Our molecular biology customers run PCR in automated cyclers and use up plates daily.
We need a single-use 96-well PCR plate with a full skirt, for hand and robot use.

1. Volume: 2 million plates a year. Factory cost: €0.90 a plate at most.
2. Outline to ANSI/SLAS 1: 127.76 x 85.48 mm, within 0.25 mm, corners R1.6 to 4.8. On a bench the wells must carry no weight.
3. Wells to ANSI/SLAS 4: 12 x 8 at 9 mm, A1 at 14.38 mm from the left and 11.24 mm from the back.
4. Each well holds at least 200 µL. Height is 18 mm at most, to suit our cycler lids. Mass is 40 g at most, as users pay for waste by weight.
5. Cycler block: 115 x 73 mm, with 15 mm free depth around it. Its 17° (included) pockets are 5.7 to 6.4 mm at the mouth and take a standard cone, 6.0 mm across at 11 mm above the tip.
6. Samples cycle between 4 and 98 °C. The well wall may add 2 s of lag at most. The lid presses with 200 N at 105 °C. Storage is at -20 °C.
7. Fluorescence is read from above, so signal must not be lost through the wells.
8. Closures: 0.1 mm adhesive film or foil, or cap strips with 3 mm plugs for a 5.5 mm bore.
9. No well may loosen when one tip pierces foil (10 N down) or film is peeled (12 N up).
10. Gripper pads, 20 mm wide, squeeze the long sides with 15 N, centred 10 mm above the base, and must leave no set.
11. Eight handler fingers, two a side, 54 mm apart and 3.2 mm wide, come down to 11 mm above the base. Their inner faces are 121.2 and 79.0 mm apart.
12. Twenty-five empty plates stack within 350 mm. Film-sealed plates must also stack without sliding off.
13. Spin: 2,000 g, in a carrier with pockets like the block's.
14. Users must see and feel which way round the plate is.
15. It meets water, buffers and ethanol. Sample surfaces must be free of DNA and nucleases.

The designer's answer:

## What the plate must withstand

The lid's 200 N is 200 / 96 = 2.1 N a well. It should go straight down each well into its pocket, not through the plate's body.

The harder cases act on one well: 10 N down and 12 N up. With the plate on a bench, a middle well has only the body to hold it.

Heat pulls two ways. The wells need thin walls that suit the sample; the body must stay flat under a 105 °C lid.

## Two plastics

| Option | Result |
|---|---|
| All polypropylene, one shot | Cheapest, but softens in the heat. Over the 99 mm grid and 80 K it grows 99 × 80 × 0.00015 = 1.2 mm |
| All polycarbonate | Grows 0.55 mm and stays stiff, but flows too poorly for quarter-millimetre walls |
| Polycarbonate frame, wells joined by a polypropylene web | The web shrinks 1.6% of 99 mm, or 1.6 mm, and bows the frame |
| Polycarbonate frame, wells made apart and pressed in | 192 million wells a year to sort and insert; the cost aim rules it out |
| **Polycarbonate frame, separate wells moulded into it** | Each well shrinks in its own hole; no assembly work |

The last one wins. The aluminium block grows 0.18 mm over the grid, so the end wells are about 0.19 mm off their pockets when hot. The thin necks have to take that up.

## A cone that fits the block

The outside is the standard cone: 17°, 6.0 mm across at 11 mm above the tip. The wall is 0.25 mm. The thickest heated places, at the rounded tip and the start of the neck, are about 0.33 mm. Polypropylene's diffusivity is about 0.09 mm²/s, so heat takes about 0.33² / 0.09 = 1.2 s to cross there. But the wall must also pass the heat that the sample takes up. For 200 µL (0.84 J/K), through about 120 mm² of heated cone at 0.2 W/m·K, the lag is 0.84 × 0.00025 / (0.2 × 0.00012) = 9 s.

Above the cone, the bore is nearly straight for 4.8 mm, with 1° of draft, so that 3 mm plugs seal before the taper begins. The mouth is 5.5 mm, with an R0.5 lead-in.

A 15 mm deep bore holds about 234 µL to the brim, and 200 µL stands 1.4 mm below it. A 20 mm deep well would break the height limit.

The wells are white, to throw light back up to the reader.

## How thick the deck can be

In the block with 6.4 mm mouths, the block's top is 12.34 mm above the tips. The deck's underside is at 12.6 mm, which leaves 0.26 mm. The deck between there and the rims is 2.4 mm thick.

An unbroken 2.4 mm plate of 120 x 78 mm, supported at its edges, sinks about 0.3 mm under 10 N in the middle. The holes leave 2.6 of every 9 mm, so I expect 0.7 to 1 mm. A 1.2 mm deck is eight times softer and would put its tips on the bench at about 1 N.

Doubling the skirt and the deck's margin as well would bring the plate to about 42 g, over the limit. So only a field of 107 x 71 mm round the wells is thick. It runs out at 20° to a 1.2 mm margin.

## Locking wells that do not bond

The two plastics hardly stick together, so shape must hold the well:

- An 8.0 mm rim lies on the deck round a 6.4 mm hole and takes the push.
- A 7.2 mm shoulder, 0.4 mm high, is sunk in the deck's underside and takes the pull. Its step of about 7 mm² carries 12 / 7 = 1.7 MPa.
- In cooling, the 2.0 mm between them shrinks 2.0 × 0.016 = 0.03 mm and clamps the deck.
- The waist also shrinks 0.05 mm a side away from its hole. Four keys on the shoulder keep it centred and stop it turning. They sit on the diagonals, where the deck between the holes is widest.

The rim stands 0.3 mm proud, with a flat ring 0.6 mm wide for the film.

## Skirt, foot and stack

The foot has the full standard outline and holds the tips 0.8 mm off the bench. Only the skirt above it has a cut corner, 4.5 mm, at H1. That shows the direction and leaves the footprint whole.

Plates standing on each other's rims would need 25 × 16.1 = 403 mm. Instead, the foot goes round the top of the plate below and an inner ledge, 3.3 mm up, rests on its deck. The pitch is 12.5 mm and 25 plates take 24 × 12.5 + 16.1 = 316 mm. Eight ribs run down into the foot as guides with 0.15 mm of play a side. The upper tips hang 2.8 mm into the mouths below, about 1 mm clear all round.

On sealed plates the tips stand on the film. The guides still reach 0.4 mm below the deck, with about 0.27 mm of play.

Eight slots take the handler's fingers. They are 3.6 mm wide at the floor, which is 10.5 mm above the base, and open to the top.

## Making two million

| Piece | Count | Material | Process | What it asks of the shape |
|---|---|---|---|---|
| Frame | 1 | Polycarbonate, clear | Injection moulding | Straight pull without slides: skirt drafted 2°, holes widening 1° downwards, slots widening upwards. The gate sits in a 0.15 mm dimple in mid-deck, so the deck thins away from it |
| Well | 96 | Medical polypropylene, white | Injection moulding into the frame | Even cone wall, a gate dimple in each tip, no parting line on the sealing ring |

In 6,000 hours a year, one plate is due every 10.8 s. If either mould runs slower, it needs a twin.

Nothing is bought in; films and caps are the user's.

Order of work:
1. Mould the frame and let it cool.
2. Set it on the second mould's nest and close the cores through its holes.
3. Inject all 96 wells, cool and strip.
4. Test each well for pinholes, then stack and bag. No release agent is used.

## Check against the brief

| Need | Verdict |
|---|---|
| 1 Cost | Not costed; resin, machine time, moulds and testing must be added up against €0.90 before release. No assembly, no slides and thin outer walls serve it |
| 2 Outline, bench | Met at nominal size; tips 0.8 mm clear when unloaded. Moulded tolerance to be tested. The R1.6 corners are on the lower limit and draft to R1.5 up the foot, so they need a larger radius |
| 3 Grid | Met at nominal size |
| 4 Volume, height, mass | Met: 234 µL, 16.1 mm, 34 g |
| 5 Block | Met at nominal size; a cone 0.08 mm slimmer would use up the gap under the deck, so moulded parts are to be tested. 0.26 mm under the deck, 1.4 mm beside the block at the cut corner; the foot reaches 13.1 mm below its top |
| 6 Lag | Missed with 200 µL: about 9 s against 2 s. That would take a wall of 0.06 mm, too thin to mould, so the buyer must set the limit for a smaller sample or allow more lag, and the cone wall be made thinner to suit |
| 6 Lid, flatness | Cone wall above the pocket: 2.1 N / 4.3 mm² = 0.5 MPa. Creep of the hot wall, flatness and the seating of the end wells when hot, and storage at -20 °C, to be tested |
| 7 Signal | To be tested |
| 8 Closures | Sizes fit; sealing to be tested |
| 9 Push and pull | The shoulder bears at 1.7 MPa; film pulling on the rim bends it at about 12 N × 0.34 mm / 0.30 mm³ = 14 MPa. Lock, deck and whole plate to be tested |
| 10 Grip | Met by estimate: 15 N × 4.6 mm on a 20 mm strip of the 1.24 mm wall gives 13 MPa; polycarbonate yields near 60 |
| 11 Fingers | Met: 0.2 mm a side, 0.5 mm to the deck behind, 0.5 mm below |
| 12 Stack | Met: 316 mm. Sealed stacks to be tested |
| 13 Spin | The frame, about 27 g, pulls 530 N, or 5.5 N a well on average. The skirt and foot hang on the outer wells, so the load on a corner well must be worked out against the 12 N of peeling, then tested |
| 14 Direction | Met by the cut corner |
| 15 Liquids, purity | Polypropylene suits. Ethanol can craze polycarbonate under stress, so the frame is to be tested in it with its wells shrunk on; purity to be tested by lot |

Weak spots that remain:

- A middle tip may touch the bench when foil is pierced, as the deck may sink 0.7 to 1 mm and the gap is 0.8 mm. This is still open: the skirt must grow taller to lift the tips, or the deck stiffer. Eight tips at once push with 80 N, so columns must be pierced, and caps pressed in, with the wells in a rack or block.
- The thick field costs about 7 g.
- The 4.5 mm flange is not one of the standard heights, so some grippers need resetting.
- Filled open plates must not be stacked, as tips would dip into the samples. Capped plates do not locate on each other.
- Strong solvents and alkali craze the frame.

design.py (build123d, millimetres) builds the pieces and their assembly, and ends with product, the parts list, where each made piece names the folder of its shop programs. Its other words: bodies: what moves as one, the first standing still; joins: how the copies of a body hold; order: each copy with the way it comes from, and how far; yearly: how many are made in a year; spec: the ratings, loads, sizes and flows of such a product.

FILE: design.py
"""96-well full-skirted PCR plate: a clear polycarbonate frame with 96 white polypropylene wells moulded into it."""

from math import cos, radians, tan

from build123d import *


# Foot: ANSI/SLAS 1 footprint (SBS plate)
LENGTH, WIDTH = 127.76, 85.48
CORNER_R = 1.6
FOOT_H = 4.5
FOOT_DRAFT = 1
FOOT_WALL = 1.4  # its inside goes round the deck of the plate below

# Skirt and deck
SKIRT_L, SKIRT_W = 123.8, 81.6  # where the skirt leaves the foot
SKIRT_DRAFT = 2
DECK_TOP = 15.8
WALL = 1.2
CUT_CORNER = 4.5  # keys the plate at well H1
EDGE_R, DECK_EDGE_R = 0.5, 0.3
INSIDE_R, ROOT_R = 1.0, 0.3  # upright and level inside corners
LEDGE = FOOT_H - WALL  # rests on the deck of the plate below in a pack of empty plates
DECK_UNDER = DECK_TOP - WALL
DECK = 2.4  # round the wells: it carries a piercing tip at a middle well, and clears the top of a cycler block
FIELD_L, FIELD_W, FIELD_R, FIELD_SLOPE = 107, 71, 1.5, 20  # the thick field, which runs out to the wall's thickness
DIMPLE_D, DIMPLE_H = 2.4, 0.15  # sinks the mark of the frame's valve gate, in the middle of the deck
POCKET_DRAFT = 5  # on shoulders, keys, rims and the dimple

# Two locating slots in each side, open to the top
SLOT_SPAN = 54
SLOT_W, SLOT_H, SLOT_DEPTH = 3.6, 5.3, 1.6
SLOT_DRAFT = 3

# Inside each wall: two ribs and a flat pad in the middle, whose ends widen the stacking ledge
RIB_SPAN_X, RIB_SPAN_Y = 111, 27
RIB_W, PAD_W = 1.0, 3.6
RIB_DEPTH, PAD_DEPTH = 2.0, 1.0  # from the middle of the wall
RIB_DRAFT = 0.5
# The ribs go on down the foot as guides round the skirt below; on a sealed plate they still reach 0.4 below its deck
GUIDE_GAP, GUIDE_LEAD = 0.15, 0.2  # play a side, and lead-in

# Well grid: ANSI/SLAS 4 (wells 96), centred, which puts A1 at 14.38 and 11.24 from the edges
PITCH, COLUMNS, ROWS = 9, 12, 8
HOLE_D, HOLE_DRAFT = 6.4, 1  # at the top of the deck

# Well: 0.2 mL, low profile
RIM_D, RIM_H, RIM_R = 8.0, 0.3, 0.15  # its flat top takes the sealing film
MOUTH_D, MOUTH_R = 5.5, 0.5  # leads in and takes the plugs of 0.2 mL cap strips
NECK_DRAFT = 1
WELL_DEPTH = 15
CONE_D, CONE_H, CONE_ANGLE = 6.0, 11, 17
TIP_R = 1.1
CONE_WALL, FLOOR, FLOOR_R = 0.25, 0.3, 1.0
TIP_DIMPLE_D, TIP_DIMPLE_H = 0.6, 0.05  # sinks the mark of the well's valve gate
SHOULDER_D, SHOULDER_H = 7.2, 0.4  # sunk in the deck's underside; it and the rim shrink onto the deck
KEYS, KEY_D = 4, 1.2  # on the shoulder's diagonals; they keep the shrunk well centred and from turning
TIP_Z = RIM_H - WELL_DEPTH - FLOOR  # from the top of the deck

WELL_PLACES = [Pos(Z=DECK_TOP) * place for place in GridLocations(PITCH, PITCH, COLUMNS, ROWS)]


def skirt_outline(inset, radius):
    """The skirt's plan with its cut corner, inset from the outer face."""
    with BuildSketch() as plan:
        Rectangle(SKIRT_L, SKIRT_W)
        chamfer(plan.vertices().group_by(Axis.X)[0].sort_by(Axis.Y)[0], CUT_CORNER)
        offset(amount=-inset, kind=Kind.INTERSECTION)
        fillet(plan.vertices(), radius)
    return plan.sketch


def on_walls(shape, span_x, span_y):
    """Copies of a shape whose +y points out of the skirt: two on each wall, a span apart, or one in its middle if the span is 0."""
    walls = ((0, SKIRT_W, span_x), (90, SKIRT_L, span_y), (180, SKIRT_W, span_x), (270, SKIRT_L, span_y))
    return [Rot(Z=turn) * Pos(along, across / 2) * shape for turn, across, span in walls for along in {-span / 2, span / 2}]


def upright_bar(y, z, size, angle):
    """A bar that widens upward from z."""
    with BuildPart() as bar:
        Box(*size, align=(Align.CENTER, Align.CENTER, Align.MIN))
        draft(bar.faces().filter_by(Plane.XY, reverse=True), Plane.XY, -angle)
    return Pos(0, y, z) * bar.part


def slot_wedges():
    """The room that the eight locating slots leave free."""
    return on_walls(upright_bar(0, DECK_TOP - SLOT_H, (SLOT_W, 2 * SLOT_DEPTH, SLOT_H), SLOT_DRAFT), SLOT_SPAN, SLOT_SPAN)


def stacking_guide():
    """A rib inside the foot, whose edge follows the drafted skirt of the plate below; y counts from the skirt's outline."""
    def edge(z):
        return GUIDE_GAP - (DECK_TOP - LEDGE + z - FOOT_H) * tan(radians(SKIRT_DRAFT)), z

    back = (WIDTH - SKIRT_W - FOOT_WALL) / 2
    with BuildPart() as guide:
        with BuildSketch(Plane.YZ):
            with BuildLine():
                Polyline((back, 0), (back, LEDGE), edge(LEDGE), edge(GUIDE_LEAD), (edge(0)[0] + GUIDE_LEAD, 0), close=True)
            make_face()
        extrude(amount=RIB_W / 2, both=True)
        draft(guide.faces().filter_by(Axis.X), Plane.XY, -RIB_DRAFT)
    return guide.part


def well_lock():
    """What a well fills of the deck: its waist, and its shoulder with the keys. The origin is the well's."""
    with BuildPart() as lock:
        with BuildSketch():
            Circle(HOLE_D / 2)
        extrude(amount=-DECK, taper=-HOLE_DRAFT)
        shoulder_r, key_r, narrowing = SHOULDER_D / 2, KEY_D / 2, SHOULDER_H * tan(radians(POCKET_DRAFT))
        with Locations((0, 0, SHOULDER_H / 2 - DECK)):
            Cone(shoulder_r, shoulder_r - narrowing, SHOULDER_H)
            with PolarLocations(shoulder_r, KEYS, start_angle=45):
                Cone(key_r, key_r - narrowing, SHOULDER_H, rotation=(0, 0, 180))
    return lock.part


def make_frame():
    with BuildPart() as frame:
        # Foot
        with BuildSketch():
            RectangleRounded(LENGTH, WIDTH, CORNER_R)
        extrude(amount=FOOT_H, taper=FOOT_DRAFT)
        fillet(frame.edges().group_by(Axis.Z)[-1], EDGE_R)
        # Skirt and deck
        with BuildSketch(Plane.XY.offset(FOOT_H)):
            add(skirt_outline(0, CORNER_R))
        extrude(amount=DECK_TOP - FOOT_H, taper=SKIRT_DRAFT)
        fillet(frame.edges(Select.LAST).group_by(Axis.Z)[0], ROOT_R)
        fillet(frame.edges().group_by(Axis.Z)[-1], DECK_EDGE_R)
        # Hollow from below, with the stacking ledge
        with BuildSketch():
            RectangleRounded(LENGTH - 2 * FOOT_WALL, WIDTH - 2 * FOOT_WALL, INSIDE_R)
        extrude(amount=LEDGE, taper=FOOT_DRAFT, mode=Mode.SUBTRACT)
        fillet(frame.edges(Select.LAST).group_by(Axis.Z)[-1], ROOT_R)
        with BuildSketch(Plane.XY.offset(LEDGE)):
            add(skirt_outline(WALL, INSIDE_R))
        extrude(amount=DECK_UNDER - LEDGE, taper=SKIRT_DRAFT, mode=Mode.SUBTRACT)
        fillet(frame.edges(Select.LAST).group_by(Axis.Z)[-1], ROOT_R)
        # The deck's thick field
        with BuildSketch(Plane.XY.offset(DECK_TOP - DECK)):
            RectangleRounded(FIELD_L, FIELD_W, FIELD_R)
        extrude(amount=DECK - WALL, taper=FIELD_SLOPE - 90)
        # Ribs and pads
        for span_x, span_y, width, depth in ((RIB_SPAN_X, RIB_SPAN_Y, RIB_W, RIB_DEPTH), (0, 0, PAD_W, PAD_DEPTH)):
            add(on_walls(upright_bar(-(WALL + depth) / 2, LEDGE, (width, depth, DECK_UNDER - LEDGE), RIB_DRAFT), span_x, span_y))
        # Stacking guides
        add(on_walls(stacking_guide(), RIB_SPAN_X, RIB_SPAN_Y))
        # Locating slots
        add(slot_wedges(), mode=Mode.SUBTRACT)
        # The gate's dimple
        with BuildSketch(Plane.XY.offset(DECK_TOP)):
            Circle(DIMPLE_D / 2)
        extrude(amount=-DIMPLE_H, taper=POCKET_DRAFT, mode=Mode.SUBTRACT)
        # A keyed hole for each well
        with Locations(WELL_PLACES):
            add(well_lock(), mode=Mode.SUBTRACT)
    return frame.part


def make_well():
    """The origin lies on the axis, level with the top of the deck."""
    lean = radians(CONE_ANGLE / 2)
    floor_z, cone_z = TIP_Z + FLOOR, TIP_Z + CONE_H
    neck_slope = tan(radians(NECK_DRAFT))

    def cone(z, wall=0):
        return CONE_D / 2 + (z - cone_z) * tan(lean) - wall / cos(lean), z

    # Where the neck's bore runs into the inside of the cone
    neck_z = RIM_H - (cone(RIM_H, CONE_WALL)[0] - MOUTH_D / 2) / (tan(lean) - neck_slope)

    with BuildPart() as well:
        # Cone and neck, with the gate's dimple in the tip
        with BuildSketch(Plane.XZ) as section:
            with BuildLine():
                Polyline(
                    (0, TIP_Z + TIP_DIMPLE_H), (TIP_DIMPLE_D / 2 - TIP_DIMPLE_H, TIP_Z + TIP_DIMPLE_H), (TIP_DIMPLE_D / 2, TIP_Z),
                    cone(TIP_Z), cone(cone_z), (CONE_D / 2 - (DECK + cone_z) * neck_slope, -DECK), (0, -DECK),
                    close=True,
                )
            make_face()
            fillet(section.vertices().group_by(Axis.Y)[0].sort_by(Axis.X)[-1], TIP_R)
        revolve(axis=Axis.Z)
        # Waist, shoulder and keys
        add(well_lock())
        # Rim
        with BuildSketch():
            Circle(RIM_D / 2)
        extrude(amount=RIM_H, taper=POCKET_DRAFT)
        # Bore
        with BuildSketch(Plane.XZ) as bore:
            with BuildLine():
                Polyline((0, RIM_H), (MOUTH_D / 2, RIM_H), cone(neck_z, CONE_WALL), cone(floor_z, CONE_WALL), (0, floor_z), close=True)
            make_face()
            fillet(bore.vertices().group_by(Axis.Y)[0].sort_by(Axis.X)[-1], FLOOR_R)
        revolve(axis=Axis.Z, mode=Mode.SUBTRACT)
        mouth, outer = well.edges().group_by(Axis.Z)[-1].sort_by(SortBy.RADIUS)
        fillet(mouth, MOUTH_R)
        fillet(outer, RIM_R)
    return well.part


if __name__ == "__main__":
    frame, well = make_frame(), make_well()
    assembly = Compound(children=[
        Location() * frame,  # Frame-1
        *[place * well for place in WELL_PLACES],  # Well
    ])

WELLS = [f"Well-{n + 1}" for n in range(COLUMNS * ROWS)]
HEIGHT = DECK_TOP + RIM_H
GRAMS = 34
WEIGHT = round(GRAMS * 9.81 / 1000, 2)  # N
SEATED = 10  # how far the cones go into a block with a 5.7 mouth
SIDE = [0, -SKIRT_W / 2, (FOOT_H + DECK_TOP) / 2]  # where fingers or gripper pads bear
MIDDLE = COLUMNS // 2 * ROWS + ROWS // 2  # well D7, where the deck gives most
MIDDLE_RIM = [PITCH / 2, PITCH / 2 - (MOUTH_D + RIM_D) / 4, HEIGHT]
BY_SKIRT = {"grip": "Frame-1", "at": SIDE, "source": "estimated from usual values"}
ON_WELL = {"grip": WELLS[MIDDLE], "at": MIDDLE_RIM, "hold": "Frame-1", "source": "estimated from usual values"}
# Film and lid bear on the whole plate, through all its rims
ON_PLATE = {"grip": "Frame-1", "at": [0, PITCH, DECK_TOP], "source": "estimated from usual values"}

product = {
    "name": "96-well full-skirted PCR plate",
    "yearly": 2000000,
    "pieces": {
        "Frame": {"folder": "frame", "material": "PC", "finish": "clear"},  # the top of the deck is frosted
        "Well": {"folder": "well", "material": "PP medical", "finish": "white plastic"},
    },
    "bodies": {"plate": ["Frame-1", *WELLS]},
    "joins": [[name, "Frame-1", "overmould"] for name in WELLS],
    "order": [{"put": ["Frame-1"]}, {"put": WELLS, "from": [0, 0, 1], "travel": 20}],
    "spec": {
        "size": [LENGTH, WIDTH, HEIGHT],
        "grams": GRAMS,
        "mates": [["Frame-1", "SBS plate"], ["Well-1", "wells 96"], ["Well-1", "pitch 9"]],
        "wetted": WELLS,
        "meets": ["water", "ethanol"],
        "range_c": [-20, 105],
        "rcf": 2000,  # in a carrier that supports the wells
        "loads": [
            {"on": "Frame-1", "newtons": 15, "way": [0, 1, 0], "at": SIDE},  # a gripper's squeeze
            {"on": WELLS[MIDDLE], "newtons": 10, "way": [0, 0, -1], "at": MIDDLE_RIM},  # piercing foil
            {"on": WELLS[MIDDLE], "newtons": 12, "way": [0, 0, 1], "at": MIDDLE_RIM},  # peeling film
        ],
        "acts": [
            {"act": "plate grip", "mate": "gripper", "from": 0, "to": 0.2, **BY_SKIRT, "by": ["stiffness of skirt and deck"],
             "curve": [[0, 0], [0.2, 15]]},
            {"act": "lift", "mate": "bench", "from": 0, "to": 20, **BY_SKIRT, "by": ["weight"],
             "curve": [[0, 0], [0.2, WEIGHT], [20, WEIGHT]], "source": "worked"},
            {"act": "plate in nest", "mate": "SBS nest", "from": 0, "to": FOOT_H, **BY_SKIRT, "by": ["the nest's spring on the foot"],
             "curve": [[0, 0], [1, 3], [2, 1.5], [FOOT_H - 0.2, 1.5], [FOOT_H, 5]]},
            {"act": "fill by pipette", "mate": "tip 200", "from": 0, "to": WELL_DEPTH, **ON_WELL, "by": ["the tip meets the floor"],
             "curve": [[0, 0], [WELL_DEPTH - 0.2, 0], [WELL_DEPTH, 1]]},
            {"act": "press film on", "mate": "sealing film", "from": 0, "to": 0.9, **ON_PLATE, "by": ["adhesive", "the deck, until the tips meet the bench"],
             "curve": [[0, 0], [0.8, 10], [0.9, 20]]},
            {"act": "strip cap", "mate": "cap strip 0.2", "from": 0, "to": 2.5, **ON_WELL, "by": ["the cap's plug in the neck, with the wells in a rack"],
             "curve": [[0, 0], [0.6, 20], [1, 14], [2.3, 17], [2.5, 30]]},
            {"act": "load cycler", "mate": "cycler block 0.2", "from": 0, "to": SEATED, **BY_SKIRT, "by": ["cones seating in the block"],
             "curve": [[0, -WEIGHT], [SEATED - 0.2, -WEIGHT], [SEATED, 8]]},
            {"act": "heated lid clamp", "mate": "heated lid", "from": 0, "to": 0.3, **ON_PLATE, "by": ["96 rims and cones on the block, 2.1 N each"],
             "curve": [[0, 0], [0.2, 50], [0.3, 200]]},
            {"act": "unload cycler", "mate": "cycler block 0.2", "from": 0, "to": 12, **BY_SKIRT, "by": ["cones sticking in the block"],
             "curve": [[0, 0], [0.2, 8], [0.5, WEIGHT], [12, WEIGHT]]},
            {"act": "pierce foil", "mate": "tip 200", "from": 0, "to": 3, **ON_WELL, "by": ["foil", "the deck, which gives 0.6"],
             "curve": [[0, 0], [1.8, 8.1], [2.1, 1], [3, 1]], "source": "peak from the maker's foil data, deck worked, foil's travel estimated"},
            {"act": "seal peel", "mate": "sealing film", "from": 0, "to": 120, **ON_PLATE, "by": ["adhesive"],
             "curve": [[0, 0], [5, 12], [15, 8], [110, 8], [120, 0]]},
        ],
    },
}
